**Six-axis industrial robot arm for hired machine-tending cells**

**Who and why**
- A hire firm rents robot cells to small machine shops by the month. Units are moved often, knocked, and run by people new to robots.

**Targets**
- Payload 6 kg; reach 997 mm from the base axis to the wrist centre
- Allowed load moments at the wrist: roll 11.8, bend 9.8, twist 5.9 N m
- Peak speeds, base to tool: 220, 200, 220, 410, 410, 610°/s
- Repeatability ±0.1 mm
- Base rotation at least 300°
- Mass at most 135 kg, for a workshop crane

**Must fit**
- Pedestals 340 mm square: M16 studs on a 260 mm square. Locating pins, used as each site needs: Ø16 at (100, 132) and (−100, −132), Ø12 at (132, −100), in mm from the base axis, x forward
- Tool face ISO 9409-1-40-4-M6
- Accessories on the upper arm: four M8 on a 70 mm square
- Existing cabinet: three-phase 200 V, 1.5 kVA; its cables end in size 16B (power) and 10B (encoder) plugs
- Sixteen user wires and two 4 mm air lines, from base to upper arm

**Use and safety**
- Coolant splash, chips, 0 to 45 °C
- The arm holds its load when power fails
- A full-speed runaway of the base axis, loaded, is stopped mechanically
- The arm keeps track of its position through transport without power, and the hirer's fitter can re-zero it without measuring equipment

**Business**
- 400 a year, mid-priced: cost matters, but downtime costs the hirer more
- Maker: a small foundry and machine shop. It cuts only straight gear teeth and has no heat treatment for light alloys

---

**What 6 kg at arm's length asks of the joints**

The bend moment tells me where the load may sit: 9.8 N m / 59 N = 166 mm from the bend axis. I put the tool face at 95 mm, so the centre of gravity of gripper and part may lie 71 mm beyond it.

For reach I set the shoulder 150 mm ahead of the base axis, the lower arm at 305 mm, and the forearm 155 mm above the elbow and 520 mm long. Stretched, that is 150 + 305 + √(155² + 520²) = 997.6 mm.

With my mass estimates (lower arm 8 kg, elbow housing 18, forearm 7, wrist 2, load 6), the stretched arm puts about 200 N m on the shoulder and about 95 N m on the elbow. The base motor carries no weight moment, only inertia.

**Where the motors go**

A parallel linkage could bring the elbow motor down to the shoulder. That motor weighs 6.6 kg and sits 305 mm out, so I would save 6.6 × 9.81 × 0.305 = 20 N m of 200. The price is a rod, its bearings and a restricted fold, so the elbow motor stays at the elbow.

A forked lower arm also loses. The reducer's bearings are centred about 74 mm to the right of the load. The weight of the moving 41 kg therefore tilts them with at most 402 N × 0.074 m = 30 N m. Swinging the base adds up to 880 N m, which angular-contact main bearings of this size still take. One arm on the right does the job, and its open channel guards the cables.

The wrist is tighter. A 100 W motor is 88 mm long. In line inside the wrist it would push the tool face to about 183 mm, past the 166 mm at which 6 kg has used up the bend moment. So both wrist motors lie across the forearm, 125 and 200 mm behind the bend axis, and drive by toothed belts.

**Six drives**

Three arcminutes of play in an ordinary planetary gearbox is 0.87 mm at full reach, which rules it out for ±0.1 mm. The main axes get cycloidal reducers, 36/18 × 40 = 80:1; the wrist axes get strain-wave units.

| Axis | Motor | Rated / peak at joint | Needed |
|---|---|---|---|
| Swivel | 850 W | 345 / 880 N m | inertia only |
| Shoulder | 1,300 W | 412 / 1,029 N m | about 200 N m |
| Elbow | 850 W | 245 / 612 N m | about 95 N m |
| Roll | 100 W | 17.5 / 44 N m | 11.8 N m |
| Bend | 100 W | 15 / 29 N m | 9.8 N m |
| Twist | 100 W | 7 / 23 N m | 5.9 N m |

For the swivel I estimate 239 J at 220°/s with load and rotor, so the inertia is 2 × 239 / 3.84² = 32 kg m². Peak torque reaches full speed in 3.84 × 32 / 880 = 0.14 s.

Each carrier is held by nine screws through an aluminium wall. An M10 head at 38 kN presses with 360 MPa, too much for aluminium, so a 5 mm ring of 42CrMo4 lies under the heads. Friction then holds 9 × 38 kN × 0.15 × 45 mm = 2,300 N m, twice the shoulder's peak. The pilot alone centres the carrier. Its dowel slides in a radial slot, so the two cannot fight.

Twist has to turn a corner at the bend axis. The shop cuts straight teeth, so I use straight mitre gears, lapped in pairs to 0.1 mm of backlash. At 15 mm pitch radius and behind 50:1, that is 0.13 mrad at the tool.

**Links from sand moulds**

At 400 a year, permanent dies for links this size would not pay back, and milling hollow housings from solid wastes most of the metal. Sand castings suit the foundry, and little more than fits and joint faces is milled. They need draft, 2.5 mm of stock on most machined faces and, where they are hollow, cores whose sand can be shaken out.

The base stands still, so it is grey iron. The castings above it are A356, since iron would weigh about 2.7 times as much. T6 treatment is bought out. The base has a 300 mm foot 20 mm thick, with datum pads that make it 306 mm wide. From the shoulder's peak torque alone, two studs share 1,029 / 0.26 = 4 kN.

Shafts are turned C45, gears are case-hardened 16MnCr5, and the turret's guard is laser-cut sheet. Motors, reducers, bearings, belts, seals and connectors are bought, some with flanges and shafts made to order.

**Stopping a runaway base**

A fixed block would have to stop the arm within a few millimetres, and 239 J over 3 mm is 80 kN on average. Instead a Ø20 pin in the turret meets a sliding tooth at 171°, and the tooth lies between two urethane bumpers of 675 N/mm. The arm alone brings 140 J, which is 20 mm and 14 kN. With load and rotor, 239 J gives √(2 × 239 / 675,000) = 27 mm and 18 kN, or somewhat more, since the squeezed bumper then about fills its pocket. That puts about 170 MPa on the edge of the pin's seat in the turret, about the casting's yield, so the seat must be inspected after such a crash. A motor that still pushes adds up to 880 N m × 27 / 150 = 158 J, which neither the full pocket nor the seat can take. So before release the stop and the pin's seat must be enlarged to take the pushing motor too, 239 + 158 = 397 J. After 27 mm the tooth is at the rim's seal, so the travel cannot grow, and the force rises to 2 × 397 / 0.027 = 29 kN. The bumper's section, its pocket with the 6 mm inner wall, the lid and the pin's seat have to be worked out together for that.

**Cables, coolant and the hirer's fitter**

Power and signals run in separate sleeved looms. Each loops round its own side of the base's column, rises through the turret, follows the arm's channel and enters a junction box at the elbow. The wrist harness runs through the hollow roll shaft. User wires and air end on the junction box.

Gaskets close the connector plate and the covers on elbow and forearm; the turret's sheet cover only sheds splash. A lip strip closes the gap under the turret, and drains under the foot let out what still gets in.

The connector plate comes 150 mm off with everything plugged in. A battery behind it keeps the encoders' turn counts without power, and a second socket lets the new battery go on before the old one comes off. A Ø4 pin through paired holes sets each main axis to zero; wrist axes have marks.

**Putting it together**

The base gets its stop and reducer first, then the turret is lowered on, and the swivel motor goes in from behind and down onto its seat. The lower arm arrives with both its reducers. The elbow housing comes with its roll drive built in, and the forearm with its wrist. Looms, wrist motors and belts follow, then the plates and covers. The wrist's dowels are pressed while parts are loose, so their press force stays out of the reducers' bearings. Hand room at one swivel motor screw is tight, and has to be tried with a real key before release.

**Check against the brief**

- Payload and wrist moments: the drives' rated torque covers them, twist with the least margin, 7 against 5.9 N m; the wrist's bearings and belts are to be tested under load.
- Reach: met, 997.6 mm.
- Speeds: to be tested. They need up to 2,930 rpm from the large motors and 5,470 rpm from the small ones, nearly twice their rated speeds, so the order asks for 3,000 and 5,500 rpm.
- Repeatability: to be tested.
- Base rotation: met, 340°.
- Mass: met, 120 kg, which leaves 15 kg for the larger swivel stop.
- Pedestal, tool face, accessory pattern, user wires and air: met, with Ø18 stud holes on a 260 mm square, Ø16 and Ø12 pin holes at the given places, the 40-4-M6 face, four M8 on a 70 mm square, sixteen wires and two 4 mm hoses. The connector box overhangs the pedestal behind, 5 mm above its top.
- Cabinet plugs: the sockets match in size, 16B and 10B; the hire firm has yet to confirm the plugs' inserts and pin order.
- 1.5 kVA: to be tested over a real cycle, since the motors total 3.3 kW.
- Coolant, chips and temperature: to be tested.
- Holding without power: every motor has a brake; to be tested under load.
- Base runaway: not met, since the stop is sized for the bare arm's 140 J, and load, rotor and a motor still pushing make it 397 J; to be tested with the drive cut and with it pushing once the stop is enlarged.
- Position without power: kept by the battery, whose life is to be tested.
- Re-zeroing: met, with one Ø4 pin and the wrist marks, which are set by eye. The swivel's pin hole lies under the turret's guard, so four screws must come out first.
- Moves, knocks and downtime: not shown; they need a transport test and timed changes of motors and looms.
- Volume: sand casting suits 400 a year, but ten castings a robot make 4,000, and the foundry's and shop's hours for them are still to be worked out. Price: not costed, which must be done before release.

Some weak spots remain. The shoulder's buffers hold a stalled drive (1,029 N m at a lever of 106 mm is 9.7 kN, which cast abutments behind them take) but not a full-speed runaway. Elbow, roll and twist have only controller limits, and controller zones keep the folded wrist off the turret and base. Near people new to robots that is not enough: before release, shoulder and elbow need safety-rated limits that cut motor power by themselves, early enough for the brakes to stop the arm. Their switching angles have to be worked out from the brakes' closing time and the loaded arm's run-on. The existing cabinet may need an extra module for them, which I still have to ask the hire firm about. The model still has the smaller swivel stop and pin's seat, and it lacks these safety-rated limits. The conduits in the base flex at about 38 mm radius, tighter than ordinary conduit allows, so they are of high-flex polyurethane, and still need a life test. The turret and elbow housing have thick places, which get chills in the mould, and the first castings are to be X-rayed.

design.py (build123d, millimetres) builds the pieces and their assembly, and ends with product, the parts list, where each made piece names the folder of its shop programs. Its other words: bodies: what moves as one, the first standing still; joins: how the copies of a body hold; joints: a tree, each at 0 in the pose drawn; couples: gears, screws, belts and cables; order: each copy with the way it comes from, and how far; show: about six seconds of the product at work; stands: false if it is held, hung or bolted down; mounted: what a wall, door or bench holds; yearly: how many are made in a year; spec: the ratings, loads, sizes and flows of such a product; drives: what moves each axis; tools: tool points with their payload; harnesses: wires and cables with their ends, holds and runs, cut to length. Part 1 of 5:

FILE: design.py
"""Six-axis industrial robot, 6 kg payload, 997 mm reach: swivel, shoulder, elbow, roll, bend and twist."""

from collections import defaultdict, namedtuple
from functools import cache
from math import acos, asin, atan, cos, hypot, pi, radians, sin, sqrt, tan

from build123d import *


# ---------------------------------------------------------------- axes
SHOULDER_X, SHOULDER_Z = 150, 450
ARM_LENGTH, ELBOW_RISE, FOREARM_LENGTH, FLANGE_REACH = 305, 155, 520, 95
SHOULDER = Vector(SHOULDER_X, 0, SHOULDER_Z)  # origin of the lower arm
ELBOW = SHOULDER + (0, 0, ARM_LENGTH)
ROLL = ELBOW + (0, 0, ELBOW_RISE)  # origin of the elbow housing and its covers
WRIST = ROLL + (FOREARM_LENGTH, 0, 0)  # origin of the forearm and the wrist body

# ---------------------------------------------------------------- shop sizes
STOCK, DRAFT, LEAD_IN = 2.5, 1.2, 0.5
LEAN = tan(radians(DRAFT))
SMALL_BLEND, RIB_EDGE = 3, 2
SLIP, WIDE_SLIP, PRESS = 0.03, 0.14, 0.01  # off a spigot, off a spigot over 100 mm, tight in a bearing's seat
WARM_PRESS = 0.05  # P7: a 90 mm seat in aluminium grips its steel ring up to 75 C
FLOAT = 0.5  # beside the free ring of a floating bearing
PIN_FLOAT = 0.5  # each way along the slot of a dowel that stands beside a pilot
GASKET_T, GASKET_GAP = 1, 0.8  # free and squeezed
PITCH = {3: 0.5, 4: 0.7, 5: 0.8, 6: 1, 8: 1.25, 10: 1.5}
CLEARANCE = {3: 3.4, 4: 4.5, 5: 5.5, 6: 6.6, 8: 9, 10: 11}
HEAD = {3: (5.5, 2.5), 4: (7, 3), 5: (8.5, 4), 6: (10, 5), 8: (13, 6), 10: (16, 8)}  # ISO 4762: head, key
END_HEAD = 6.7  # ISO 10642 M3


def level(z):
    return Plane.XY.offset(z)


def side(y):
    """Drawn in x and z, looking to the robot's right."""
    return Plane.XZ.offset(-y)


def across(x):
    """Drawn in y and z, looking forward."""
    return Plane.YZ.offset(x)


def flip(plane):
    return Plane(plane.origin, plane.x_dir, -plane.z_dir)


def moved(plane, u, v, w=0):
    return Plane(plane.from_local_coords((u, v, w)), plane.x_dir, plane.z_dir)


def polar(r, angle):
    return r * cos(radians(angle)), r * sin(radians(angle))


def circle(d, count, start=0):
    return [polar(d / 2, start + 360 * k / count) for k in range(count)]


def grid(us, vs):
    return [(u, v) for u in us for v in vs]


def rect(u0, u1, v0, v1, r=0):
    return [(u0, v0, r), (u1, v0, r), (u1, v1, r), (u0, v1, r)]


def blend(r):
    """The section of a fillet between a floor along -u and a wall along +v."""
    return [(1, -1), (1, 1.5 * r), (-0.5, 0.5, r), (-1.5 * r, -1)]


def behind(spots):
    """The same spots, seen from the other face."""
    return [(u, -v, *radius) for u, v, *radius in spots]


# Machined features. Each lies in a plane on the finished face, whose normal points at the spindle.
Cut = namedtuple("Cut", "kind name plane spots d depth cored stock")
CENTRE = [(0, 0)]


def faced(name, plane, corners):
    return Cut("face", name, plane, corners, 0, 0, 0, STOCK)


def milled(name, plane, corners, depth):
    return Cut("pocket", name, plane, corners, 0, depth, 0, 0)


def sunk(name, plane, d, depth=0, cored=0, spots=CENTRE, stock=0):
    return Cut("sink", name, plane, spots, d, depth, cored, stock)


def seat(name, plane, d, depth, cored=0):
    """A fitted bore with a lead-in; cored is the opening in its floor."""
    return Cut("seat", name, plane, CENTRE, d, depth, cored, 0)


def grooved(name, plane, bore):
    """A face groove for an O-ring of this bore."""
    return Cut("groove", name, plane, CENTRE, bore, GROOVE_H, 0, 0)


def drilled(name, plane, spots, d, depth):
    return Cut("drill", name, plane, spots, d, depth, 0, 0)


def countersunk(name, plane, spots, d, depth):
    return Cut("countersink", name, plane, spots, d, depth, 0, 0)


def reamed(name, plane, spots, d, depth):
    return Cut("ream", name, plane, spots, d, depth, 0, 0)


def slotted(name, plane, spot, pin, depth):
    """A dowel's slot with a lead-in. It points at the pilot on the plane's origin, so that the pilot alone centres and the dowel only clocks."""
    ends = [tuple(v * (1 + way * PIN_FLOAT / hypot(*spot)) for v in spot) for way in (-1, 1)]
    return Cut("slot", name, plane, ends, pin + SLIP, depth, 0, 0)


def tapped(name, plane, spots, d, depth):
    return Cut("tap", name, plane, spots, d, depth, 0, 0)


def pilot_hole(cut):
    """Diameter and full depth of the drill."""
    if cut.kind == "tap":
        return cut.d - PITCH[cut.d], cut.depth + 3 * PITCH[cut.d]
    return (round(cut.d, 1) - 0.25, cut.depth + 1) if cut.kind == "ream" else (cut.d, cut.depth)


# ---------------------------------------------------------------- servo motors: face at z = 0, shaft along +z
# Standard 130 and 40 mm flanges; bodies and shafts are short versions to the robot maker's order
Servo = namedtuple("Servo", "frame flat notch flange length pilot pilot_h bolts screw neck shaft shaft_l rotor brake_l cap cap_l socket socket_z socket_y socket_h")
SERVO_1300 = Servo(130, 39, 50, 12, 158, 110, 6, 145, 8, 19, 19, 32, 68, 30, 86, 38, 23, -45, 18, 14)
SERVO_850 = SERVO_1300._replace(length=110, cap=77, socket=17)
SERVO_100 = Servo(40, 11, 15, 5, 72, 30, 2.5, 46, 4, 12, 8, 22, 18, 18, 36, 16, 0, -56, 5.5, 7)
CAP_LUG = (9, 22)
Key = namedtuple("Key", "width length seat way")  # DIN 6885, with its depths in shaft and hub
LARGE_KEY, SMALL_KEY, KEY_Z = Key(6, 16, 3.5, 2.8), Key(3, 8, 1.8, 1.4), 11  # 3 x 3 is the key of a 40 mm servo's 8 mm shaft
# Each wheel on an 8 mm shaft is keyed, and drawn against a shoulder by a screw and washer in the shaft's end
WHEEL_BORE, WHEEL_HUB, WHEEL_RECESS = SERVO_100.shaft, 9, 14
END_WASHER, END_GAP, END_SCREW = (12, 2), 0.5, (3, 8)
MOTOR_SHOULDER = SERVO_100.shaft_l + END_GAP - WHEEL_HUB

# ---------------------------------------------------------------- cycloidal reducers: carrier face at z = 0
Cycloidal = namedtuple("Cycloidal", "carrier length body flange flange_from flange_to case_bolts case_screw carrier_bolts carrier_screw")
RV_42 = Cycloidal(118, 65, 133, 159, 22, 44, 146, 6, 90, 10)
RV_25 = Cycloidal(104, 62, 112, 133, 20, 40, 123, 5, 84, 8)
CASE_SCREWS, CASE_SETBACK, RING_PINS, GREASE_ROOM = 16, 7, 40, 3
MODULE, BACKLASH, PINION_TEETH, CRANK_TEETH = 1, 0.08, 18, 36
CRANK_R = MODULE * (PINION_TEETH + CRANK_TEETH) / 2
CRANK_GEAR, CRANK_D, CRANK_END = (6, 14), 14, 56
CRANK_ANGLES = (0, 120, 240)
WELL_DEPTH, GREASE_WAY_AT, CARRIER_AT, CARRIER_PILOT = 25, 38, 45, 4  # from the motor's face
PINION_SEAL, PINION_WAY = (32, 45, 7), 38
PINION_STEPS = [(PINION_SEAL[0], 8, 37), (15, 37, 50), (MODULE * (PINION_TEETH + 2), 50, 60)]
PINION_BORES = [(SERVO_850.shaft, 8, 29), (25, 29, SERVO_850.shaft_l), (CLEARANCE[5], SERVO_850.shaft_l, 60)]
CORD, GROOVE_W, GROOVE_H = 1.5, 2, 1.2
RING_SUNK = GROOVE_H - CORD / 2
# The heads of nine carrier screws bear with 360 MPa straight on a ring of 42CrMo4+QT, which spreads them to 110 MPa on the aluminium;
# their friction holds 2300 N m on the RV42 and 1360 N m on the RV25, which is more than an emergency stop.
# They lie inside the O-ring, so each hole gets a bead of anaerobic flange sealant on the carrier, under the ring and under the head
SPREADER, CARRIER_SCREW_ANGLES, CARRIER_DOWEL_R = (62, 109, 5), (37, 60, 83), 28
DOWEL_D, DOWEL_L, SMALL_DOWEL, PLUG_D = 6, 12, (4, 8), 10
# A main axis is at zero when a gauge pin passes through both its zero holes, a wrist axis when its two marks line up
ZERO_PIN, ZERO_MARK = 4, (2, 0.5)
SWIVEL_ZERO, SHOULDER_ZERO, ELBOW_ZERO = polar(167.5, 110), (0, 106), (-24, -83)  # from each axis


def case_spots(rv):
    return circle(rv.case_bolts, CASE_SCREWS, 180 / CASE_SCREWS)


def carrier_spots(rv):
    return [polar(rv.carrier_bolts / 2, a + b) for a in CRANK_ANGLES for b in CARRIER_SCREW_ANGLES]


CARRIER_DOWEL = [polar(CARRIER_DOWEL_R, 60)]


def motor_spots(servo):
    return circle(servo.bolts, 4 if servo.frame > 60 else 2, 45)


def drive_cuts(drive, rv):
    """The wall between a main motor and the carrier of its reducer."""
    front, back = flip(drive), drive.offset(CARRIER_AT)
    return [seat("motor pilot", front, SERVO_850.pilot, WELL_DEPTH, PINION_WAY - 2 * STOCK),
            sunk("pinion way", front.offset(-WELL_DEPTH), PINION_WAY, CARRIER_AT + CARRIER_PILOT - WELL_DEPTH + 1, PINION_WAY - 2 * STOCK),
            seat("seal seat", front.offset(-WELL_DEPTH), *PINION_SEAL[1:], PINION_WAY),
            tapped("motor screws", front, motor_spots(SERVO_850), SERVO_850.screw, 20),
            seat("carrier pilot", back.offset(CARRIER_PILOT), rv.carrier, CARRIER_PILOT, PINION_WAY - 2 * STOCK),
            drilled("carrier screws", back, carrier_spots(rv), CLEARANCE[rv.carrier_screw], CARRIER_AT - WELL_DEPTH + STOCK),
            slotted("carrier dowel slot", back, CARRIER_DOWEL[0], DOWEL_D, DOWEL_L / 2 + 1)]


def case_depth(rv):
    return rv.length - rv.flange_to + GREASE_ROOM


def case_cuts(plane, rv):
    """The cup that takes a reducer's case."""
    return [seat("case pilot", plane, rv.body, case_depth(rv)), tapped("case screws", plane, case_spots(rv), rv.case_screw, 2.5 * rv.case_screw)]


def rearward(x, y, z):
    return Plane((x, y, z), (0, 1, 0), (-1, 0, 0))


def radial(plane, radius, angle, height=0):
    """On a cylinder about the plane's normal, looking in."""
    out = plane.from_local_coords(polar(1, angle)) - plane.origin
    return Plane(plane.origin + out * radius + plane.z_dir * height, plane.z_dir, out)


def grease_way(mouth, depth, d=PLUG_D):
    return [drilled("grease way", mouth, CENTRE, d - PITCH[d], depth), tapped("grease port", mouth, CENTRE, d, d + 3)]


def grease_outlet(drive, radius, angle=120):
    """A drilled way from the back of a housing to the reducer's gears, closed by a plug."""
    return grease_way(radial(drive, radius, angle, GREASE_WAY_AT), radius - PINION_WAY / 2 + 1)


def zero_mark(plane):
    return drilled("zero mark", plane, CENTRE, *ZERO_MARK)


# ---------------------------------------------------------------- harness fittings
BRACKET_T, BRACKET_W, BRACKET_FOOT, BRACKET_LEG, ROLL_BRACKET_LEG = 3, 16, 32, 33, 120
BRACKET_SPOTS, BRACKET_NOTCH, BRACKET_SLOT = [(14, 0), (25, 0)], (6, 2), (8, 4)
BRACKET_TIE, BRACKET_SLOT_AT = 9, 18  # from the leg's end
CLIP_BORE, SMALL_CLIP_BORE, BATTERY_CLIP_BORE, CLIP_WALL, CLIP_W, CLIP_REACH = 12, 9, 14, 2, 14, 18  # the battery squeezes its clip's lining, which is drawn squeezed
LOOM_GAP = 14  # between the power loom and the signal loom
Grommet = namedtuple("Grommet", "bores hole lips")
GROMMET, MOTOR_GROMMET = Grommet((12, 12), 32, 40), Grommet((7, 5), 32, 40)
GROMMET_WALL, GROMMET_LIP = 6, 2

# ---------------------------------------------------------------- base
FOOT, FOOT_T, FOOT_R, FOOT_HOLES, FOOT_HOLE_D = 300, 20, 15, 260, 18
PAD_W, PAD_OUT = 60, 153
FOOT_PINS, FOOT_PIN_SINK, ANCHOR_SPOTS = (100, 132), (26, 3), grid(*[(-FOOT_HOLES / 2, FOOT_HOLES / 2)] * 2)
# Grooves under the foot join the drum's six drains through the column's hollow, and run out at the back under the box, which has two drains of its own
DRAIN_SPOTS, DRAIN_POCKET, DRAIN_GROOVE = circle(220, 6, 30), 30, 14
BOX_DRAIN_SPOTS, BOX_DRAIN_D = grid((-222,), (-110, 110)), 8
DRUM_R, DRUM_IN, FLOOR_T = 149, 140, 14
RIM_R, RIM_FROM, RIM_TOP = 172, 158, 178
TRACK_R, TRACK_Z = 164, 166  # the stop pin runs in this track
RIM_SEAL_T, RIM_SEAL_BAND, RIM_SEAL_PRESS = 2.5, 10, 0.3  # a lip on the track's wall closes the gap under the turret
# At 171 degrees the stop pin meets the tooth of a slide, which lies between two polyurethane bumpers of 675 N/mm in a pocket behind the drum.
# The stretched arm's 140 J take 20 mm and 14 kN, which is 130 MPa in the pin's seat; a stalled drive puts 8 MPa on a bumper
SWIVEL_BUMPER, BUMPER_PRELOAD = (30, 30, 60), 0.4
STOP_BACK, STOP_FRONT, STOP_FLOOR, STOP_FLOOR_T, STOP_CORNER = -184, -146, 126, 7, 7.5
SLIDE_L, SLIDE_PLAY, TOOTH_T, TOOTH_L, TOOTH_TOP = 60, 0.2, 10, 27, 179
STOP_HALF = SLIDE_L / 2 + SWIVEL_BUMPER[2] - BUMPER_PRELOAD
STOP_LID_BACK, STOP_LID_HALF, STOP_LID_GAP, STOP_LID_SPOTS = -206, 102, 0.5, grid((-193,), (-75, -25, 25, 75))
BOX_BACK, BOX_HALF, BOX_FROM, BOX_TOP, NECK_HALF = -248, 143, 5, 136, 112
NECK_BACK, NECK_FRONT = -147, -90
BOX_PLAN = [(NECK_FRONT, -NECK_HALF), (NECK_FRONT, NECK_HALF), (NECK_BACK, NECK_HALF, 8), (-168, BOX_HALF + 1, 18), (BOX_BACK - 12, BOX_HALF + 1),
            (BOX_BACK - 12, -BOX_HALF - 1), (-168, -BOX_HALF - 1, 18), (NECK_BACK, -NECK_HALF, 8)]
NECK_COVE = [(-112, 111), (-98.5, 111.5, 22), (-88, 119.5), (-88, 111)]  # where the box's neck meets the drum
BOX_ROOM = [(-85, -102), (-85, 102), (-153, 102, 10), (-174, 133, 10), (BOX_BACK + 14, 133, 6), (BOX_BACK + 14, -133, 6), (-174, -133, 10), (-153, -102, 10)]
BOX_WINDOW = rect(-118, 118, 22, 116, 8)
DISC_FROM, DISC_TOP = 180, 198
SWIVEL_DRIVE = flip(level(DISC_TOP))
COLUMN_R, COLUMN_IN, COLUMN_TOP = 84, 68, DISC_TOP - CARRIER_AT - RV_42.flange_to
COLUMN_COVE = 18  # the conduits glide on it
LOOP_R, CONDUIT_BORES, CONDUIT_WALL = 123, (16, 14), 3  # each loom loops round its own side of the column, in a corrugated conduit of high-flex polyurethane
BASE_TIE_ANGLE, TURRET_TIE_ANGLE, LOOP_BRACKET_R = 140, 146, LOOP_R + CONDUIT_BORES[0] / 2 + CONDUIT_WALL + BRACKET_T
BASE_BRACKETS = [Plane((*polar(LOOP_BRACKET_R, a), FLOOR_T), (*polar(-1, a), 0), (0, 0, 1)) for a in (-BASE_TIE_ANGLE, BASE_TIE_ANGLE)]
PANEL_SEAT = Plane((BOX_BACK, 0, 0), (0, -1, 0), (-1, 0, 0))  # seen from behind
PANEL = PANEL_SEAT.offset(GASKET_GAP)  # the connector plate
PANEL_T, PANEL_EDGE = 6, rect(-138, 138, 8, 132, 5)
PANEL_SPOTS = grid((-128, 128), (25, 115)) + grid((-45, 45), (15, 124))
Socket = namedtuple("Socket", "spot cut flange screws")
POWER_SOCKET = Socket((88, 66), (35, 82), (43, 113), grid((-16, 16), (-51.5, 51.5)))  # housing size 16B
ENCODER_SOCKET = Socket((30, 70), (35, 60), (43, 93), grid((-16, 16), (-41.5, 41.5)))  # housing size 10B
USER_HOLE, USER_FLANGE, USER_FLANGE_T, USER_SCREWS = 20, 32, 3, grid(*[(-12.5, 12.5)] * 2)  # M23 flange socket
SOCKET_OUT, SOCKET_IN = 26, 12
PANEL_USER, PANEL_AIR, PANEL_GREASE = (-14, 42), [(-44, 42), (-66, 42)], (-107, 102)
PANEL_EARTH, PANEL_CLIP, PANEL_REST = [(59, 34)], [(-109, 66)], [(-91, 37)]
BOARD_AT, BOARD_SIZE, BOARD_T, BOARD_GAP = (-36, 87), (84, 48), 1.6, 8
BOARD_SPOTS = grid((-37.5, 37.5), (-19.5, 19.5))
BATTERY_D, BATTERY_L, SPACER_FLATS = 14.5, 50, 5.5  # size AA
BASE_INLET = rearward(-COLUMN_R, 0, COLUMN_TOP - 19)  # piped to a nipple on the connector plate
BASE_EARTH = rearward(-COLUMN_R, 0, 40)
BASE_CUTS = [
    faced("underside", flip(level(0)), rect(-PAD_OUT - 2, PAD_OUT + 2, -PAD_OUT - 2, PAD_OUT + 2)),
    drilled("anchor holes", flip(level(0)), ANCHOR_SPOTS, FOOT_HOLE_D, FOOT_T + 1),
    reamed("large floor pins", flip(level(0)), [(s * FOOT_PINS[0], -s * FOOT_PINS[1]) for s in (1, -1)], 16, FOOT_T + 1),
    reamed("small floor pins", flip(level(0)), [(FOOT_PINS[1], FOOT_PINS[0])], 12, FOOT_T + 1),
    sunk("rim", level(RIM_TOP), 2 * RIM_R + 4, cored=2 * DRUM_IN - 4, stock=STOCK),
    sunk("track", level(RIM_TOP), 2 * TRACK_R, RIM_TOP - TRACK_Z, 2 * DRUM_IN - 4),
    milled("stop lid seat", level(RIM_TOP), rect(STOP_LID_BACK - 12, -110, -STOP_LID_HALF - STOP_LID_GAP, STOP_LID_HALF + STOP_LID_GAP, 10), RIM_TOP - TRACK_Z),
    milled("stop pocket", level(TRACK_Z), rect(STOP_BACK, STOP_FRONT, -STOP_HALF, STOP_HALF, STOP_CORNER), TRACK_Z - STOP_FLOOR),
    tapped("stop lid screws", level(TRACK_Z), STOP_LID_SPOTS, 8, 20),
    reamed("zero hole", level(RIM_TOP), [SWIVEL_ZERO], ZERO_PIN, 8),
    sunk("column top", level(COLUMN_TOP), 2 * COLUMN_R + 4, cored=RV_42.body - 2 * STOCK, stock=STOCK),
    *case_cuts(level(COLUMN_TOP), RV_42),
    faced("plate face", PANEL_SEAT, rect(-BOX_HALF - 3, BOX_HALF + 3, -4, BOX_TOP + 2)),
    tapped("plate screws", PANEL_SEAT, PANEL_SPOTS, 5, 9)]
BASE_DRAINS = [drilled("drain holes", flip(level(BOX_FROM)), spots, d, FLOOR_T - BOX_FROM + 1) for spots, d in ((DRAIN_SPOTS, CLEARANCE[5]), (BOX_DRAIN_SPOTS, BOX_DRAIN_D))]
BASE_JIG = [*(tapped("bracket screws", face, BRACKET_SPOTS, 4, 9) for face in BASE_BRACKETS),
            tapped("grease inlet", BASE_INLET, CENTRE, 6, 16), tapped("earth screw", BASE_EARTH, CENTRE, 5, 8)]

# ---------------------------------------------------------------- turret
HUB_SPIGOT, HUB_FLANGE, HUB_FLANGE_T, HUB_SPOTS = 168, 202, 12, circle(186, 12, 15)  # the turned hub that seats the swivel motor
HUB_NECK, HUB_WAY_ANGLE, HUB_OUTLET_R, HUB_OUTLET_LEAN = 152, 105, 76, 20
DOME = [(0, DISC_TOP - 2), (161, DISC_TOP - 2), (161, DISC_TOP + 0.5), (153, DISC_TOP + 1, 7), (153, 229, 3), (144, 230), (156, 252, 5), (110, 274, 10), (110, 299, 5), (0, 299)]
DOME_ROOM = [(0, DISC_TOP), (142, DISC_TOP, 4), (134, 230), (139, 249, 3), (100, 267, 8), (90, 285), (90, 300), (0, 300)]
BOWL_FOOT, BOWL_TOP, BOWL_WALL, BOWL_LEFT = (146, 229), (249, 421), 11, 140
BOWL_RIM = [(28, 421), (54, 382, 60), (84, 348, 80), (122, 319, 40), (BOWL_LEFT, 318)]
HOUSING_R, HOUSING_LEFT, MOTOR_RECESS, WEB_T = 100, 28, 176, 20
SHOULDER_FACE = 4
HOUSING_RIGHT = SHOULDER_FACE - CARRIER_AT - CARRIER_PILOT
SHOULDER_DRIVE = moved(side(SHOULDER_FACE), SHOULDER_X, SHOULDER_Z)
HOUSING_BEVEL = [(-4, 553), (HOUSING_LEFT + 2, 492), (HOUSING_LEFT + 2, 553)]
MOTOR_WAY = [(-5, 299), (78, 299), (70, 392), (70, 430), (-5, 430)]
# The shoulder's web runs down through the dome to the deck, where a boss closes the hub screw under it; coves blend it into deck and dome
WEB_HEEL, WEB_COVE, WEB_BOSS = 83, 10, (16, 14)
WEB_FOOT = [(WEB_HEEL, DISC_TOP), *MOTOR_WAY[1:3], (RIM_R, SHOULDER_Z), (RIM_R, DISC_TOP)]
DOME_IN, DOME_OUT, DOME_TOP = DOME_ROOM[-2][0], DOME[-2][0] - DOME[-2][2], DOME[-1][1]
CHEEK = [(0, DISC_TOP - 1), (86, DISC_TOP - 1), (86, 346, 12), (52, 369, 6), (32, 369), (29, 377), (5, 377), (5, 338), (0, 330)]
RIGHT_CHEEK, LEFT_CHEEK, CHEEK_TOP, EYE_X = (-120, -92), (116, BOWL_LEFT + 1), 377, 17
DUCT_FACE, DUCT_SLOPE = -183, 30
DUCT_OUT = [(-58, 268), (7, 337, 12), (24, 339, 14), (86, 303.2, 14), (86, 284, 20), (70, 234, 20), (40, 193)]
DUCT_IN = [(31, 193), (64, 237, 14), (80, 285, 14), (80, 299.7, 8), (22.5, 332.9, 8), (10, 331, 6), (-50, 268)]
DUCT_OUTLET = Plane((55, -152, 321.1), (0, 1, 0), (sin(radians(DUCT_SLOPE)), 0, cos(radians(DUCT_SLOPE))))
DUCT_BLEND_R, CHEEK_EDGE = 7, 4
SKIRT_SPOT, SKIRT_BOSS, SKIRT_HOLE = [(72, 280)], (16, 18), 6.5  # holds the free end of the right skirt
BLISTER_AT, BLISTER_R, BLISTER_BLEND = (99, -72, 254), 32, [(24, 4), (24, 19), (30.5, 7.5, 8), (44, 4)]
WING, WING_REACH = rect(94, 148, 234, 263, 7), 172
STOP_WINDOW = rect(-24, 24, DISC_TOP + 2, 225, 4)
STOP_PIN_R, STOP_PIN_D, STOP_PIN_L, STOP_PIN_OUT = 150, 20, 40, 12
STOP_PIN_PRESS = 0.03  # the pin hangs by its fit, which must grip in warm aluminium
STOP_BOSS, STOP_BOSS_TOP = rect(132, 166, -17, 17, 10), 218
# Cast abutments behind the shoulder's two buffers take the 9.7 kN of a stalled drive.
STOP_BLOCK, STOP_BLOCK_H = [(122, 300, 3), (178, 300, 3), (187, 324.5, 3), (174.5, 337, 3), (164, 324), (122, 324, 3)], 45
REAR_BLOCK = [(25, 376, 3), (67, 376, 3), (49, 401, 3), (25, 404.5, 3)]
REAR_WEBS = [([(25, 376, 3), (90, 376), (58, 414), (25, 414)], 14), ([(37, 377), (88, 377), (66, 403), (37, 403)], 27)]  # outline and thickness
BUFFER_R, BUFFER_D, BUFFER_L, BUFFER_LUG_T = 118, 20, 40, 14
BUFFER_SPOTS = [polar(BUFFER_R, a) for a in (-71, 198)]
BUFFER_FACE = SHOULDER_DRIVE.offset(CARRIER_AT + CARRIER_PILOT)
ZERO_PAD, ZERO_PAD_T = rect(128, 180, 535, 584, 5), 13
CROWN_PAD = rect(131, 189, 535, 551, 2)
CABLE_SLOT = (LOOP_R, 163, 34, 38)  # radius, start, sweep, width
KERB_W, KERB_H = 5, 6  # keeps what lies on the deck out of the slot
COVER_TOP, COVER_FROM, COVER_T, BEND_R = 268, 189, 2, 2
COVER_R, COVER_CENTRE, COVER_GAP = 157, (-71, 0), 2  # the gap keeps the weldment off cast faces
POST_D, POST_SPOTS = 18, [(-40, -94), (-22, 128), (-105, 105)]
TURRET_BRACKETS = [Plane((*polar(LOOP_BRACKET_R, a), DISC_FROM), (*polar(-1, a), 0), (0, 0, -1)) for a in (-TURRET_TIE_ANGLE, TURRET_TIE_ANGLE)]
DECK_BRACKET = Plane((-66, -135, DISC_TOP), (0, 1, 0), (0, 0, 1))
CHEEK_BRACKET = Plane((-3, LEFT_CHEEK[0], 320), (1, 0, 0), (0, -1, 0))
TURRET_CUTS = [
    faced("underside", flip(level(DISC_FROM)), rect(-RIM_R - 1, RIM_R + 1, -RIM_R - 1, RIM_R + 1, RIM_R)),
    seat("hub seat", flip(level(DISC_FROM)), HUB_SPIGOT, DISC_TOP - DISC_FROM + 1, HUB_SPIGOT - 2 * STOCK),
    tapped("hub screws", flip(level(DISC_FROM)), HUB_SPOTS, 8, 21),
    reamed("stop pin", flip(level(DISC_FROM)), [(STOP_PIN_R, 0)], STOP_PIN_D - STOP_PIN_PRESS, STOP_PIN_L - STOP_PIN_OUT),
    reamed("swivel zero hole", flip(level(DISC_FROM)), behind([SWIVEL_ZERO]), ZERO_PIN, DISC_TOP - DISC_FROM + 1),
    *(tapped("loop bracket", face, BRACKET_SPOTS, 4, 9) for face in TURRET_BRACKETS),
    sunk("motor face", flip(SHOULDER_DRIVE), MOTOR_RECESS - 6, cored=SERVO_850.pilot - 2 * STOCK, stock=STOCK),
    *drive_cuts(SHOULDER_DRIVE, RV_42),
    tapped("buffer studs", BUFFER_FACE, BUFFER_SPOTS, 8, 24),
    reamed("shoulder zero hole", BUFFER_FACE, [SHOULDER_ZERO], ZERO_PIN, ZERO_PAD_T + 1)]
TURRET_JIG = [tapped("cover screws", level(COVER_TOP - COVER_T), POST_SPOTS, 5, 10), tapped("deck bracket", DECK_BRACKET, BRACKET_SPOTS, 4, 9),
              tapped("skirt screw", side(DUCT_FACE), SKIRT_SPOT, 5, 10),
              tapped("lifting eyes", level(CHEEK_TOP), [(EYE_X, sum(y) / 2) for y in (RIGHT_CHEEK, LEFT_CHEEK)], 10, 18),
              tapped("cheek bracket", flip(CHEEK_BRACKET.offset(LEFT_CHEEK[0] - LEFT_CHEEK[1])), BRACKET_SPOTS, 4, 27), *grease_outlet(SHOULDER_DRIVE, HOUSING_R)]
HUB_STEPS = [(HUB_SPIGOT - WIDE_SLIP, 0, DISC_TOP - DISC_FROM), (HUB_FLANGE, DISC_TOP - DISC_FROM, DISC_TOP - DISC_FROM + HUB_FLANGE_T),
             (HUB_NECK, DISC_TOP - DISC_FROM + HUB_FLANGE_T, CARRIER_AT + CARRIER_PILOT)]
HUB_BORES = [(SERVO_850.pilot, 0, WELL_DEPTH), (PINION_SEAL[1], WELL_DEPTH, WELL_DEPTH + PINION_SEAL[2]),
             (PINION_WAY, WELL_DEPTH + PINION_SEAL[2], CARRIER_AT), (RV_42.carrier, CARRIER_AT, CARRIER_AT + CARRIER_PILOT)]
HUB_CUTS = [*(c for c in drive_cuts(Plane.XY, RV_42) if c.kind in ("drill", "tap", "slot")),
            drilled("turret screws", level(HUB_STEPS[1][2]), HUB_SPOTS, CLEARANCE[8], HUB_FLANGE_T + 1)]
HUB_JIG = grease_outlet(Plane.XY, HUB_NECK / 2, HUB_WAY_ANGLE)
# A second drilling brings the swivel's spent grease up beside the motor, where its plug can be reached
HUB_MOUTH = Plane((*polar(HUB_OUTLET_R, HUB_WAY_ANGLE), -STOCK), (*polar(1, HUB_WAY_ANGLE + 90), 0), (*polar(tan(radians(HUB_OUTLET_LEAN)), HUB_WAY_ANGLE), -1))
HUB_OUTLET = [drilled("outlet way", HUB_MOUTH, CENTRE, 6, GREASE_WAY_AT + 2 * STOCK), tapped("outlet plug", HUB_MOUTH, CENTRE, PLUG_D, 18)]
# Outer faces of the cover's skirts, with the metal to the left of the line.
COVER_CORNER = (COVER_CENTRE[0] - sqrt(COVER_R**2 - 94**2), 94)
RIGHT_SKIRT = [(COVER_CORNER[0] + COVER_T, -96), (-158, -96), (-158, -156), (-143, -156), (-79, DUCT_FACE - COVER_T), (86, DUCT_FACE - COVER_T)]
LEFT_SKIRT = [(-COVER_GAP, 177), (-79, 177), (-158, 96), (COVER_CORNER[0] + COVER_T, 96)]
COVER_FRONT = [(-60, DUCT_FACE - COVER_T), (-60, -112, 2), (-COVER_GAP, -112), (-COVER_GAP, -68), (-68, -68, 4), (-68, 68, 4), (-44, 68), (-44, 104, 8), (-COVER_GAP, 104)]

# ---------------------------------------------------------------- lower arm, from the shoulder axis
LOWER_HUB_R, LOWER_HUB_FACE, LOWER_HUB_RIM = 86, -119, HOUSING_RIGHT - 3
UPPER_HUB_R, UPPER_HUB_FACE, HUB_LUG_R = 69, -133, 10
HUB_ROUND, HUB_ROUND_ARC = 8, 84  # the edge that the looms pass over
ELBOW_FACE = -17
LOWER_SEAT = flip(side(SHOULDER_FACE - CARRIER_AT - RV_42.flange_to))
UPPER_SEAT = flip(moved(side(ELBOW_FACE - CARRIER_AT - RV_25.flange_to), 0, ARM_LENGTH))
ARM_HALF, ARM_BACK, ARM_WEB = 55, -97, -109
CHANNEL_OUT, CHANNEL_IN = [(ARM_HALF, -136), (51.5, -160), (42, -183)], [(34, -180), (43.5, -158), (47, -136)]
CHANNEL_SIDE = [(ARM_BACK + 1, 20), (LOWER_HUB_FACE + 1, 20), (LOWER_HUB_FACE + 1, 50), (-165, 56), (-184, 76), (-184, 168), (UPPER_HUB_FACE + 1, 272), (ARM_BACK + 1, 272)]
CHANNEL_RIBS, CHANNEL_RIB_T = (82, 113, 134), 6
CHANNEL_RIB = [(-50, -105), (50, -105), (49, -150), (40, -176), (33, -176), (33, -126, 14), (-33, -126, 14), (-33, -176), (-40, -176), (-49, -150)]
GUSSET, GUSSET_X, GUSSET_T = [(LOWER_HUB_FACE + 2, -6), (-128, 24), (-160, 57), (LOWER_HUB_FACE + 2, 57)], 42, 7
FLARE = [(-80, 28), (80, 28), (72, 66, 10), (ARM_HALF - 1, 128), (1 - ARM_HALF, 128), (-72, 66, 10)]
HUB_LOBE, HUB_LOBE_T = [(70, -36), (86, -32, 6), (93, -2, 20), (84, 30, 6), (70, 30)], 40
HUB_BAND_R, HUB_BAND_W, HUB_BAND_ARC = 90, 8, 320
VISOR_R, VISOR_FROM, VISOR_TO = 106, 43, 137
STOP_RIB_TOP = 113  # above this it is cut back for the tail cover
STOP_RIB = [(ARM_BACK - 2, 80), (LOWER_HUB_RIM, 80), (LOWER_HUB_RIM, STOP_RIB_TOP, 2), (-60, STOP_RIB_TOP + 8, 6), (-72, 138, 10), (ARM_BACK - 2, 190)]  # meets the whole length of a buffer
STOP_RIB_HALF = 42
ARM_PAD, ARM_PAD_H = rect(-44, 44, 166, 196, 4), 36  # two lugs for a dress pack
ARM_BOSS, ARM_BOSS_R, ARM_BOSS_FACE = (64, 243), 10, -124
ARM_NECK = [(ARM_HALF - 2, 222), (66, 256), (66, 290), (-66, 290), (-66, 272), (2 - ARM_HALF, 240)]
HARNESS_Y = -149
CLIP_FACES = [moved(side(HARNESS_Y + way * LOOM_GAP / 2 + CLIP_BORE / 2 + CLIP_WALL), CLIP_REACH, z) for way, z in ((1, 113), (-1, 131))]
SPINE, ZERO_BOSS = rect(-5, 5, CHANNEL_RIBS[-1], 213, 4), (16, 8)
ARM_NIPPLES = [Plane((r * cos(radians(a)), y, z + r * sin(radians(a))), (0, 1, 0), (cos(radians(a)), 0, sin(radians(a))))
               for r, y, z, a in ((LOWER_HUB_R + 0.5, -104, 0, 225), (UPPER_HUB_R, -122, ARM_LENGTH, 112.5))]
ARM_CUTS = [
    sunk("lower flange room", LOWER_SEAT, RV_42.flange + 2, cored=RV_42.body - 2 * STOCK, stock=LOWER_HUB_RIM - LOWER_SEAT.origin.Y),
    *case_cuts(LOWER_SEAT, RV_42),
    sunk("upper flange face", UPPER_SEAT, 2 * (UPPER_HUB_R + HUB_LUG_R) + 2, cored=RV_25.body - 2 * STOCK, stock=ARM_BACK - UPPER_SEAT.origin.Y),
    *case_cuts(UPPER_SEAT, RV_25),
    reamed("shoulder zero hole", flip(side(LOWER_HUB_RIM)), behind([SHOULDER_ZERO]), ZERO_PIN, 10),
    reamed("elbow zero hole", flip(moved(side(ARM_BACK), 0, ARM_LENGTH)), behind([ELBOW_ZERO]), ZERO_PIN, ARM_BACK - ARM_WEB + ZERO_BOSS[1] + 1)]
ARM_JIG = [*(tapped("clip screw", face, CENTRE, 5, 10) for face in CLIP_FACES), *(tapped("grease inlet", p, CENTRE, 6, d) for p, d in zip(ARM_NIPPLES, (18, 12)))]

# ---------------------------------------------------------------- elbow housing, from the roll axis above the elbow
ELBOW_DRIVE = moved(side(ELBOW_FACE), 0, -ELBOW_RISE)
ELBOW_RIGHT = ELBOW_FACE - CARRIER_AT - CARRIER_PILOT
BARREL_R, BARREL_IN, BARREL_FROM, COLLAR_X = 70, 65, 56, 212
TAIL_X, TAIL_END, TAIL_R, ELBOW_WALL = -38, BARREL_FROM + 2, 63, 6
TAIL_RIGHT = [(0, -86), (0, 56), (-41, 55, 3), (-43, 50), (-56, 46, 6), (-58, 37), (-62, 32, 3), (-65, 10, 80), (-63, -12), (-60, -22), (-60, -84.7, 8)]
TAIL_LEFT, TAIL_LEFT_END = [(0, -53), (85, -51, 12), (85, 50, 12), (0, 52)], 69
TAIL_ROOM = [(-54, -79, 6), (-8, -79, 6), (-8, -46), (79, -45, 7), (79, 44, 7), (-46, 44, 8), (-54, 30, 8)]
# Below the barrel a wall ends the tail's room; only its throat runs on into the barrel
TAIL_THROAT = [(TAIL_ROOM[0][0], 0), *TAIL_ROOM[2:]]
TAIL_CORES = [(TAIL_ROOM, TAIL_END - ELBOW_WALL), (TAIL_THROAT, BARREL_FROM + ELBOW_WALL)]  # outline and end
KNUCKLE_R, KNUCKLE_SKIRT = 75, -80
KNUCKLE = [(-78, -90, 5), (-77, -ELBOW_RISE - KNUCKLE_R - 1, KNUCKLE_R), (KNUCKLE_R + 1, -ELBOW_RISE - KNUCKLE_R - 1, KNUCKLE_R), (KNUCKLE_R + 1, -112, 30), (128, -48), (128, -20), (20, -20), (20, -78), (-35, -78), (-35, -90)]
ZERO_TAB_W = 16
MOTOR_PAD, MOTOR_PAD_T = rect(-67, 67, -67, 67, 22), 26
SIDE_BLOCK, SIDE_FACE = [(54, -42, 6), (180, -42, 8), (180, 63, 16), (54, 63, 4)], -72
SIDE_STEP, SIDE_STEP_FACE = rect(54.5, 89, -31, 62.5, 4), -85
SIDE_WINDOW = [(95, -35, 6), (158, -35, 6), (158, 44, 6), (95, 44, 6)]
SIDE_WAY = [(54, -20), (78, -20), (78, -38), (110, -38), (122, -52), (135, -52), (135, -66), (71, -66), (54, -54)]
SIDE_WAY_Z = (-19, 26)
PAD_XS, PAD_SPAN, PAD_R, PAD_TOP = (71, 141), 70, 11, 77
PAD_BLEND, PAD_BLEND_ARC = 4, 48
EYE_SPOT, MARK_PAD, MARK_PAD_TOP, MARK_SPOT = (126, -81), rect(160, 184, -9, 9, 4), 74, [(176, 0)]
ROLL_WALL, ROLL_SEAT_X, ROLL_ROOM = 112, 122, 84
ROLL_BEARING, ROLL_SEAL, ROLL_BEARING_X = (70, 90, 10), (75, 95, 10), 190
ROLL_GEAR_TEETH, ROLL_PINION_TEETH = 43, 27  # the pinion passes through its motor's pilot
ROLL_MOTOR_Y, ROLL_MOTOR_X, ROLL_GEAR_X = MODULE * (ROLL_GEAR_TEETH + ROLL_PINION_TEETH) / 2, 75, 91
ROLL_GEAR_STEPS = [(MODULE * (ROLL_GEAR_TEETH + 2), 0, 8), (36, 8, 18)]
ROLL_PINION_STEPS = [(18, 0, 2), (MODULE * (ROLL_PINION_TEETH + 2), 2, 11)]
ROLL_PINION_BORES = [(WHEEL_BORE, 0, WHEEL_HUB), (WHEEL_RECESS, WHEEL_HUB, ROLL_PINION_STEPS[-1][2])]
# The roll gears and the roll unit share one grease room, closed by a spigoted cover on liquid gasket
GEAR_ROOM_Y, GEAR_ROOM_D, GEAR_ROOM_DEPTH, GEAR_COVER_D, GEAR_COVER_T, GEAR_COVER_SPOTS = 14, 78, 16, 94, 10, circle(86, 4, 45)
GEAR_FACE = rearward(ROLL_MOTOR_X + GEAR_COVER_T, GEAR_ROOM_Y, 0)
GEAR_COVER_STEPS = [(GEAR_ROOM_D - SLIP, -4, 0), (GEAR_COVER_D, 0, GEAR_COVER_T)]
ROLL_INLET, ROLL_OUTLET = radial(across(0), BARREL_R, -55, 106), grease_way(radial(across(0), BARREL_R, 15, 106), 24)
ROLL_BRACKET_Z = 11
ROLL_BRACKET = Plane((ROLL_MOTOR_X, 0, ROLL_BRACKET_Z), (0, 0, 1), (-1, 0, 0))
TAIL = rearward(TAIL_X, 0, 0)
TAIL_SPOTS = [(-47, 42), (75, 41), (75, -42), (-51, -76)]  # y and z
TAIL_COVER_T, TAIL_DOME = 9, (50, 39)  # end radius, height
TAIL_OUTLET = flip(moved(side(85), -14, -16))  # to the elbow motor
JUNCTION, JUNCTION_FACE = [(89, -41, 8), (180, -41, 8), (180, 62, 16), (89, 62, 8)], -140
JUNCTION_ROOM = [(95, -35, 4), (160, -35, 4), (160, -20, 3), (174, -20, 4), (174, 40, 4), (158, 40, 3), (158, 56, 4), (106, 56, 3), (106, 45, 5), (95, 45, 3)]
JUNCTION_SPOTS, JUNCTION_SINK = [(99, 52), (170, -30), (168, 50)], 8
INLET_ANGLE, INLET_R = 44, 140  # the harness enters on a line from the elbow axis
INLET = Plane((polar(INLET_R, INLET_ANGLE)[0], HARNESS_Y + GASKET_GAP, polar(INLET_R, INLET_ANGLE)[1] - ELBOW_RISE), (0, 1, 0),
              (-cos(radians(INLET_ANGLE)), 0, -sin(radians(INLET_ANGLE))))
SNOUT_Y, SNOUT_HALF, SNOUT_TOP, SNOUT_BROW, SNOUT_FRONT = (-167, -125), 24, 0, 130, (160, -52)
# The looms' plugs go in through the snout's open side, each loom drops through a slit into the inlet, and a lid closes both
INLET_SLIT, INLET_LID_T, INLET_LID_SPOTS, INLET_LUG_R = 13, 3, [(91.5, -6.5), (143.5, -51)], 5.5
JUNCTION_USER, JUNCTION_AIR = (126, 40), [(153, 16), (160, -8)]
DRESS_BOSS = rect(EYE_SPOT[0] - 10, EYE_SPOT[0] + 10, 36, 59, 5)  # keeps the dress pack's thread blind

ELBOW_CUTS = [
    faced("motor face", flip(ELBOW_DRIVE), rect(-82, 82, -68, 82, 10)),
    *drive_cuts(ELBOW_DRIVE, RV_25),
    reamed("zero hole", moved(side(KNUCKLE_SKIRT), 0, -ELBOW_RISE), [ELBOW_ZERO], ZERO_PIN, 10),
    faced("junction face", side(SIDE_FACE), rect(88.5, 195, -55, 76, 10)),
    tapped("junction screws", side(SIDE_FACE), JUNCTION_SPOTS, 6, 12),
    sunk("collar face", across(COLLAR_X), 2 * BARREL_R + 4, cored=ROLL_ROOM - 2, stock=STOCK),
    seat("roll seal", across(COLLAR_X), *ROLL_SEAL[1:], ROLL_ROOM),
    seat("roll bearing", across(COLLAR_X - ROLL_SEAL[2]), ROLL_BEARING[1] - WARM_PRESS, COLLAR_X - ROLL_SEAL[2] - ROLL_BEARING_X + FLOAT, ROLL_ROOM),
    faced("tail face", TAIL, rect(-76, 96, -72, 88, 10)),
    tapped("tail screws", TAIL, behind(TAIL_SPOTS), 4, 10),
    sunk("gear cover face", GEAR_FACE, GEAR_COVER_D + 1, cored=GEAR_ROOM_D - 2 * STOCK, stock=STOCK),
    seat("gear room", GEAR_FACE, GEAR_ROOM_D, GEAR_ROOM_DEPTH, GEAR_ROOM_D - 2 * STOCK),
    faced("equipment pads", level(PAD_TOP), rect(PAD_XS[0] - 14, PAD_XS[1] + 14, -50, 50)),
    tapped("equipment screws", level(PAD_TOP), grid(PAD_XS, (-PAD_SPAN / 2, PAD_SPAN / 2)), 8, 11)]

# ---------------------------------------------------------------- strain-wave units: z = 0 on the face that is screwed down
# Gear sets and ratings are those of the catalogue sizes; flanges, dowel slots and input shafts are to the robot maker's order
Wave = namedtuple("Wave", "case bores output cam shaft hollow ports case_spots case_screw output_spots output_screw output_pin output_face ratio")
ROLL_UNIT = Wave([(56 - SLIP, -10, 0), (80, 0, 12)], [(28.1, -10, -4), (50.1, -4, 12)], [(50, -3, 12.1), (62 - SLIP, 12.1, 34)], (42, -3, 7),
                 [(25, -31, -13), (28, -13, -3), (25, -3, 30)], 19, circle(40, 4), circle(71, 8, 22.5), 4, circle(44, 6), 5, [], 34, 50)
BEND_UNIT = Wave([(62 - SLIP, -16, 0), (74, 0, 4), (40, 4, 7)], [(48.1, -16, 1), (12.1, 1, 7)], [(48 - SLIP, -20, 0.9)], (42, -6, 0.9),
                 [(12, -6, 9.5), (8, 9.5, 18)], 0, [], circle(68, 8, 22.5), 3, circle(26, 6, 90)[1:], 4, circle(26, 6, 90)[:1], -20, 80)
TWIST_UNIT = Wave([(28, -40, -26), (50 - SLIP, -26, 0), (62, 0, 6)], [(12.1, -40, -22), (40.1, -22, 6)], [(40 - SLIP, -21.9, 11)], (35, -21.9, -14),
                  [(8, -59, -44), (12, -44, -14)], 0, circle(32, 4), circle(56, 6), 3, circle(17, 6), 4, [(0, 16)], 11, 50)
ROLL_GEAR_BORES = [(ROLL_UNIT.shaft[0][0] - 3 * PRESS, 0, ROLL_GEAR_STEPS[-1][2])]
ROLL_KEY_Z = ROLL_UNIT.shaft[0][1] + 5
ELBOW_CUTS += [sunk("roll unit face", across(ROLL_SEAT_X), ROLL_ROOM - 2, cored=56 - 2 * STOCK, stock=STOCK),
               seat("roll unit pilot", across(ROLL_SEAT_X), 56, ROLL_SEAT_X - ROLL_WALL + 1, 56 - 2 * STOCK)]
ELBOW_JIG = [tapped("roll unit screws", across(ROLL_SEAT_X), ROLL_UNIT.case_spots, 4, 12), tapped("gear cover screws", GEAR_FACE, GEAR_COVER_SPOTS, 4, 11),
             *grease_way(ROLL_INLET, 30, 6), *ROLL_OUTLET, zero_mark(radial(across(COLLAR_X - 3), BARREL_R, 0)), drilled("gauge hole", level(MARK_PAD_TOP), MARK_SPOT, 6, 3),
             *grease_outlet(ELBOW_DRIVE, KNUCKLE_R + 1, 240)]

# ---------------------------------------------------------------- roll shaft, along the roll axis
ROOT_X, ROOT_D, ROOT_SPIGOT, ROOT_T = 222, 136, 64, 10
SHAFT_WEB = (ROLL_SEAT_X + ROLL_UNIT.output_face, ROLL_SEAT_X + ROLL_UNIT.output_face + 8)
# The guide tube keeps the wires off the fast input shaft. It is spigoted and screwed to the web on liquid gasket, and its far end runs in the gear cover's seal
TUBE_SEAL, TUBE_BORE, TUBE_SPIGOT, TUBE_SPOTS = (18, 24, 4), 15, 20, circle(26, 3, 30)
TUBE_STEPS = [(TUBE_SEAL[0], ROLL_MOTOR_X - 2, SHAFT_WEB[0]), (TUBE_SPIGOT - SLIP, *SHAFT_WEB), (33, SHAFT_WEB[1], SHAFT_WEB[1] + 3)]
TUBE_BORES = [(TUBE_BORE, TUBE_STEPS[0][1], TUBE_STEPS[-1][2])]
TUBE_AXIS, MOTOR_AXIS = (moved(level(GEAR_COVER_T), y - GEAR_ROOM_Y, 0) for y in (0, ROLL_MOTOR_Y))
ROLL_MOTOR_RING = 34  # under the motor's flange
GEAR_COVER_CUTS = [seat("motor pilot", MOTOR_AXIS, SERVO_100.pilot, GEAR_COVER_T + 5), grooved("O-ring groove", MOTOR_AXIS, ROLL_MOTOR_RING),
                   sunk("tube way", TUBE_AXIS, TUBE_SEAL[0] + 0.5, GEAR_COVER_T + 5),
                   seat("seal seat", TUBE_AXIS, *TUBE_SEAL[1:], TUBE_SEAL[0]), tapped("motor screws", MOTOR_AXIS, behind(motor_spots(SERVO_100)), 4, 6),
                   tapped("bracket screws", TUBE_AXIS, [(0, -ROLL_BRACKET_Z - u) for u, _ in BRACKET_SPOTS], 4, 6),
                   drilled("screw holes", level(GEAR_COVER_T), GEAR_COVER_SPOTS, CLEARANCE[4], GEAR_COVER_T + 0.5)]
# The collar's bearing sits on a ground k5 seat, between a shoulder and a snap ring. The shaft takes it into the collar while that is at 70 C,
# so that the outer ring is gripped where the roll unit's own bearing puts it; the flange presses the seal home over a slotted shim
SHAFT_SEAT, SHAFT_SHOULDER = ROLL_BEARING_X - 5, ROLL_BEARING_X + ROLL_BEARING[2]
SNAP_RING = (68.2, 72.8, 1.5)  # SW 70
SNAP_GROOVE = (SNAP_RING[0], ROLL_BEARING_X - 1.6, ROLL_BEARING_X)
SHAFT_STEPS = [(ROLL_BEARING[0] - 0.7, SHAFT_WEB[0] - 3, SHAFT_SEAT), (ROLL_BEARING[0] + PRESS, SHAFT_SEAT, SHAFT_SHOULDER),
               (ROLL_SEAL[0], SHAFT_SHOULDER, COLLAR_X + 1), (ROOT_D, COLLAR_X + 1, ROOT_X), (ROOT_SPIGOT - SLIP, ROOT_X, ROOT_X + 4)]
SHAFT_BORES = [(62, SHAFT_WEB[0] - 3, SHAFT_WEB[0]), (TUBE_SPIGOT, *SHAFT_WEB), (56, SHAFT_WEB[1], ROOT_X + 4)]
ROOT_SPOTS = [polar(60, a + b) for a, spread in ((0, 13), (90, 7), (180, 13), (270, 7)) for b in (-spread, spread)]
ROOT_DOWEL = [polar(59, 52)]
SHAFT_CUTS = [tapped("forearm screws", level(ROOT_X), ROOT_SPOTS, 6, 11.5), reamed("forearm dowel", level(ROOT_X), ROOT_DOWEL, DOWEL_D - PRESS, 10),
              drilled("output screws", flip(level(SHAFT_WEB[0])), ROLL_UNIT.output_spots, CLEARANCE[5], 9),
              tapped("tube screws", flip(level(SHAFT_WEB[0])), behind(TUBE_SPOTS), 3, 9)]
SHAFT_JIG = [zero_mark(radial(level(COLLAR_X + 4), ROOT_D / 2, 0))]

# ---------------------------------------------------------------- forearm, from the wrist centre
FORE_ROOT = ROOT_X - FOREARM_LENGTH
FORE_R, FORE_HALF, FORK_HALF = 45, 50, 35
FORK_BACK = -82
FORK_GAP = [(60, -50), (60, 50), (-112, 50), (FORK_BACK, 24), (FORK_BACK, -24), (-112, -50)]
FORE_ROOM = [(FORE_ROOT + 14, -40, 4), (-109, -40, 6), (FORK_BACK - 6, -21, 6), (FORK_BACK - 6, 21, 6), (-109, 40, 6), (FORE_ROOT + 14, 40, 4)]
FORE_WINDOW, LEDGE_IN, LEDGE_Y = rect(-272, -92, -23, 23, 5), 29, 38
FORE_POCKET = rect(-274, -88, -34, 34, 8)
HAUNCH_AT, HAUNCH = (32, 37), [(0, FORE_ROOT + 5), (17.5, FORE_ROOT + 5), (17.5, -200, 20), (10, -184), (0, -184)]
RAMP, RAMP_SLOPE = [(12, FORE_R - 1), (48, FORE_R - 1), (43, FORE_R + 5, 6), (21, FORE_R + 5, 6)], (-198, -159)  # section, from and to
ROOT_FLARE = [(0, FORE_ROOT + 5), (66, FORE_ROOT + 5), (66, FORE_ROOT + ROOT_T + 1), (52, FORE_ROOT + 22, 14), (44, FORE_ROOT + 40), (0, FORE_ROOT + 40)]
ROOT_NOTCH, ROOT_SEAT_HALF, ROOT_SEAT_DEPTH = 14, 19, 14
BEND_MOTOR_X, TWIST_MOTOR_X = -125, -200  # belts of 350 and 500 mm
PLATE_T, PLATE_EDGE, PLATE_SPOTS, PLATE_SLIDE = 5, rect(-21, 21, -33, 33, 6), grid((-10, 10), (-28, 28)), 3  # motor plates
UNIT_SEAT_Y, CHEEK_BORE, CHEEK_FLANGE = 42, 62, 74
CHEEK_PAD = rect(37, 49, -13, 13, 2)
COVER_BACK, COVER_FACE, COVER_WALL, COVER_SEAT = -281, 17, 3.5, 5
COVER_ROWS = [(0, FORE_R, 0), (7, FORE_R - 0.5, 0.3), (10.5, 42.5, 0.6), (15, 35, 1.2), (COVER_FACE, 29, 3)]  # height, radius, set-back of the rear end
COVER_ROOM = [(-STOCK - 1, 41, 4), (7, 40, 4.4), (11.5, 33.5, 4.8), (COVER_FACE - COVER_WALL, 28, 6)]
COVER_SPOTS = grid((-276, -193, -91, -23), (-39.5, 39.5)) + [(41, 0)]
FORE_CLIP = Plane((-250, SMALL_CLIP_BORE / 2 + CLIP_WALL, -CLIP_REACH), (0, 0, -1), (0, -1, 0))
WRIST_BUMPER = (50, 46, 8)  # the nose meets it 1.3 degrees past its range, and 3 degrees before the fork
FORE_CUTS = [
    sunk("root face", flip(across(FORE_ROOT)), ROOT_D + 4, cored=ROOT_SPIGOT - 10, stock=STOCK),
    seat("root pilot", flip(across(FORE_ROOT)), ROOT_SPIGOT, 5, ROOT_SPIGOT - 10),
    drilled("root screws", flip(across(FORE_ROOT)), ROOT_SPOTS, CLEARANCE[6], ROOT_T + 1),
    slotted("root dowel slot", flip(across(FORE_ROOT)), behind(ROOT_DOWEL)[0], DOWEL_D, 7),
    *(cut for face in (side(-FORE_HALF), flip(side(FORE_HALF))) for cut in (
        faced("cover face", face, rect(FORE_ROOT + ROOT_T, 60, -72, 72, 10)),
        milled("side screw seats", face.offset(ROOT_D / 2 - FORE_HALF), rect(FORE_ROOT + ROOT_T, FORE_ROOT + ROOT_T + 24, -60, 60, 10), ROOT_D / 2 - FORE_HALF),
        milled("motor ledge", face, FORE_POCKET, FORE_HALF - LEDGE_Y),
        sunk("flange room", face, CHEEK_FLANGE + 1, FORE_HALF - UNIT_SEAT_Y, CHEEK_BORE - 2 * STOCK),
        seat("cheek bore", face.offset(UNIT_SEAT_Y - FORE_HALF), CHEEK_BORE, UNIT_SEAT_Y - FORK_HALF + 1, CHEEK_BORE - 2 * STOCK),
        tapped("unit screws", face.offset(UNIT_SEAT_Y - FORE_HALF), BEND_UNIT.case_spots, 3, 8.5),
        tapped("plate screws", face.offset(LEDGE_Y - FORE_HALF), [(u + (BEND_MOTOR_X if face.origin.Y > 0 else TWIST_MOTOR_X), v) for u, v in PLATE_SPOTS], 4, 11),
        tapped("cover screws", face, COVER_SPOTS, 4, 9))),
    *(milled("notch screw seats", face, rect(FORE_ROOT + ROOT_T, FORE_ROOT + ROOT_T + 20, -ROOT_SEAT_HALF, ROOT_SEAT_HALF, 6), ROOT_SEAT_DEPTH)
      for face in (level(ROOT_D / 2), flip(level(-ROOT_D / 2))))]
# The fork's inner faces are cast as pads, which end short of its back, and are milled; the nose passes them with 1.5 mm a side
FORK_RELIEF = 10
FORK_PAD = [(x + FORK_RELIEF, z) for x, z in FORK_GAP]
FORK_CUTS = [faced("left cheek", side(FORK_HALF), FORK_PAD), faced("right cheek", flip(side(-FORK_HALF)), behind(FORK_PAD))]
FORE_JIG = [tapped("clip screw", FORE_CLIP, CENTRE, 5, 10), zero_mark(radial(side(FORK_HALF + 3), FORE_R, 90))]

# ---------------------------------------------------------------- wrist
WRIST_R, WRIST_HALF = 41, 32
NOSE_HALF, NOSE_CORNER, NOSE_FROM, NOSE_END = (35, 34), 8, 55, 87
WRIST_NECK, NOSE_FLANK, NOSE_STOCK = 29, 33.5, 1.5
NOSE_SIDE = rect(-38, 38, -NOSE_END - 5, 10 - NOSE_FROM)
WRIST_ROOM_D, WRIST_ROOM_RIGHT, WRIST_ROOM_LEFT = 38, 21, 17  # one grease room for the mitre gears and both units
WRIST_PADS = [(90, rect(-16, 16, -18, -4, 2)), (90, rect(-10, 14, 12, 28, 2)), (0, rect(-9, 9, -24, 24, 2))]  # angle, outline
TWIST_SEAT, TWIST_PILOT, TRUNNION_Y = 70, (50, 27), 29
TRUNNION_SPOTS = circle(42, 4, 45)
SMALL_BEARING, CHEEK_BEARING = (8, 16, 5), (25, 37, 7)
CHEEK_SEAL, CHEEK_SEAL_Y = (28, 35, 4), 37  # keeps the fork's dirt from the cheek's bearing and the belt
CAP_FLOOR = CHEEK_SEAL_Y + CHEEK_SEAL[2]
CHEEK_BEARING_Y = CAP_FLOOR + FLOAT
TRUNNION_PILOT, TRUNNION_FROM, TRUNNION_END = 35, 23, CHEEK_BEARING_Y + CHEEK_BEARING[2]
TRUNNION_STEPS = [(TRUNNION_PILOT - SLIP, TRUNNION_FROM, TRUNNION_Y), (50, TRUNNION_Y, 32), (CHEEK_SEAL[0], 32, CHEEK_BEARING_Y), (CHEEK_BEARING[0] + PRESS, CHEEK_BEARING_Y, TRUNNION_END)]
# O-rings close the grease room: on the bend unit's output face, and round the spigots of twist unit and trunnion
BEND_RING, TWIST_RING, TRUNNION_RING = 38, 47, 32
TWIST_RING_Z, TRUNNION_RING_Y = -5, 25.5
TWIST_GROOVE, TRUNNION_GROOVE = ((d - 2 * GROOVE_H, z - GROOVE_W / 2, z + GROOVE_W / 2) for d, z in ((TWIST_PILOT[0], TWIST_RING_Z), (TRUNNION_PILOT, TRUNNION_RING_Y)))
# The bearing behind the gear fixes the bevel shaft; the outer rings of the one at the pulley and of the cheek's bearing float.
SMALL_BEARING_YS, BEVEL_SEAL, BEVEL_SEAL_Y = (26, 43), (10, 14, 3), 32
TRUNNION_BORES = [(22, TRUNNION_FROM, 26), (SMALL_BEARING[1] - PRESS, 26, 31), (BEVEL_SEAL[1], 31, 43 - FLOAT), (SMALL_BEARING[1] + PRESS, 43 - FLOAT, TRUNNION_END)]
# The flanges of this cap and of the bend unit lie on liquid gasket in the cheeks
CAP_STEPS = [(CHEEK_BORE - SLIP, CHEEK_SEAL_Y - 1, UNIT_SEAT_Y), (CHEEK_FLANGE, UNIT_SEAT_Y, 46), (48, 46, 49)]
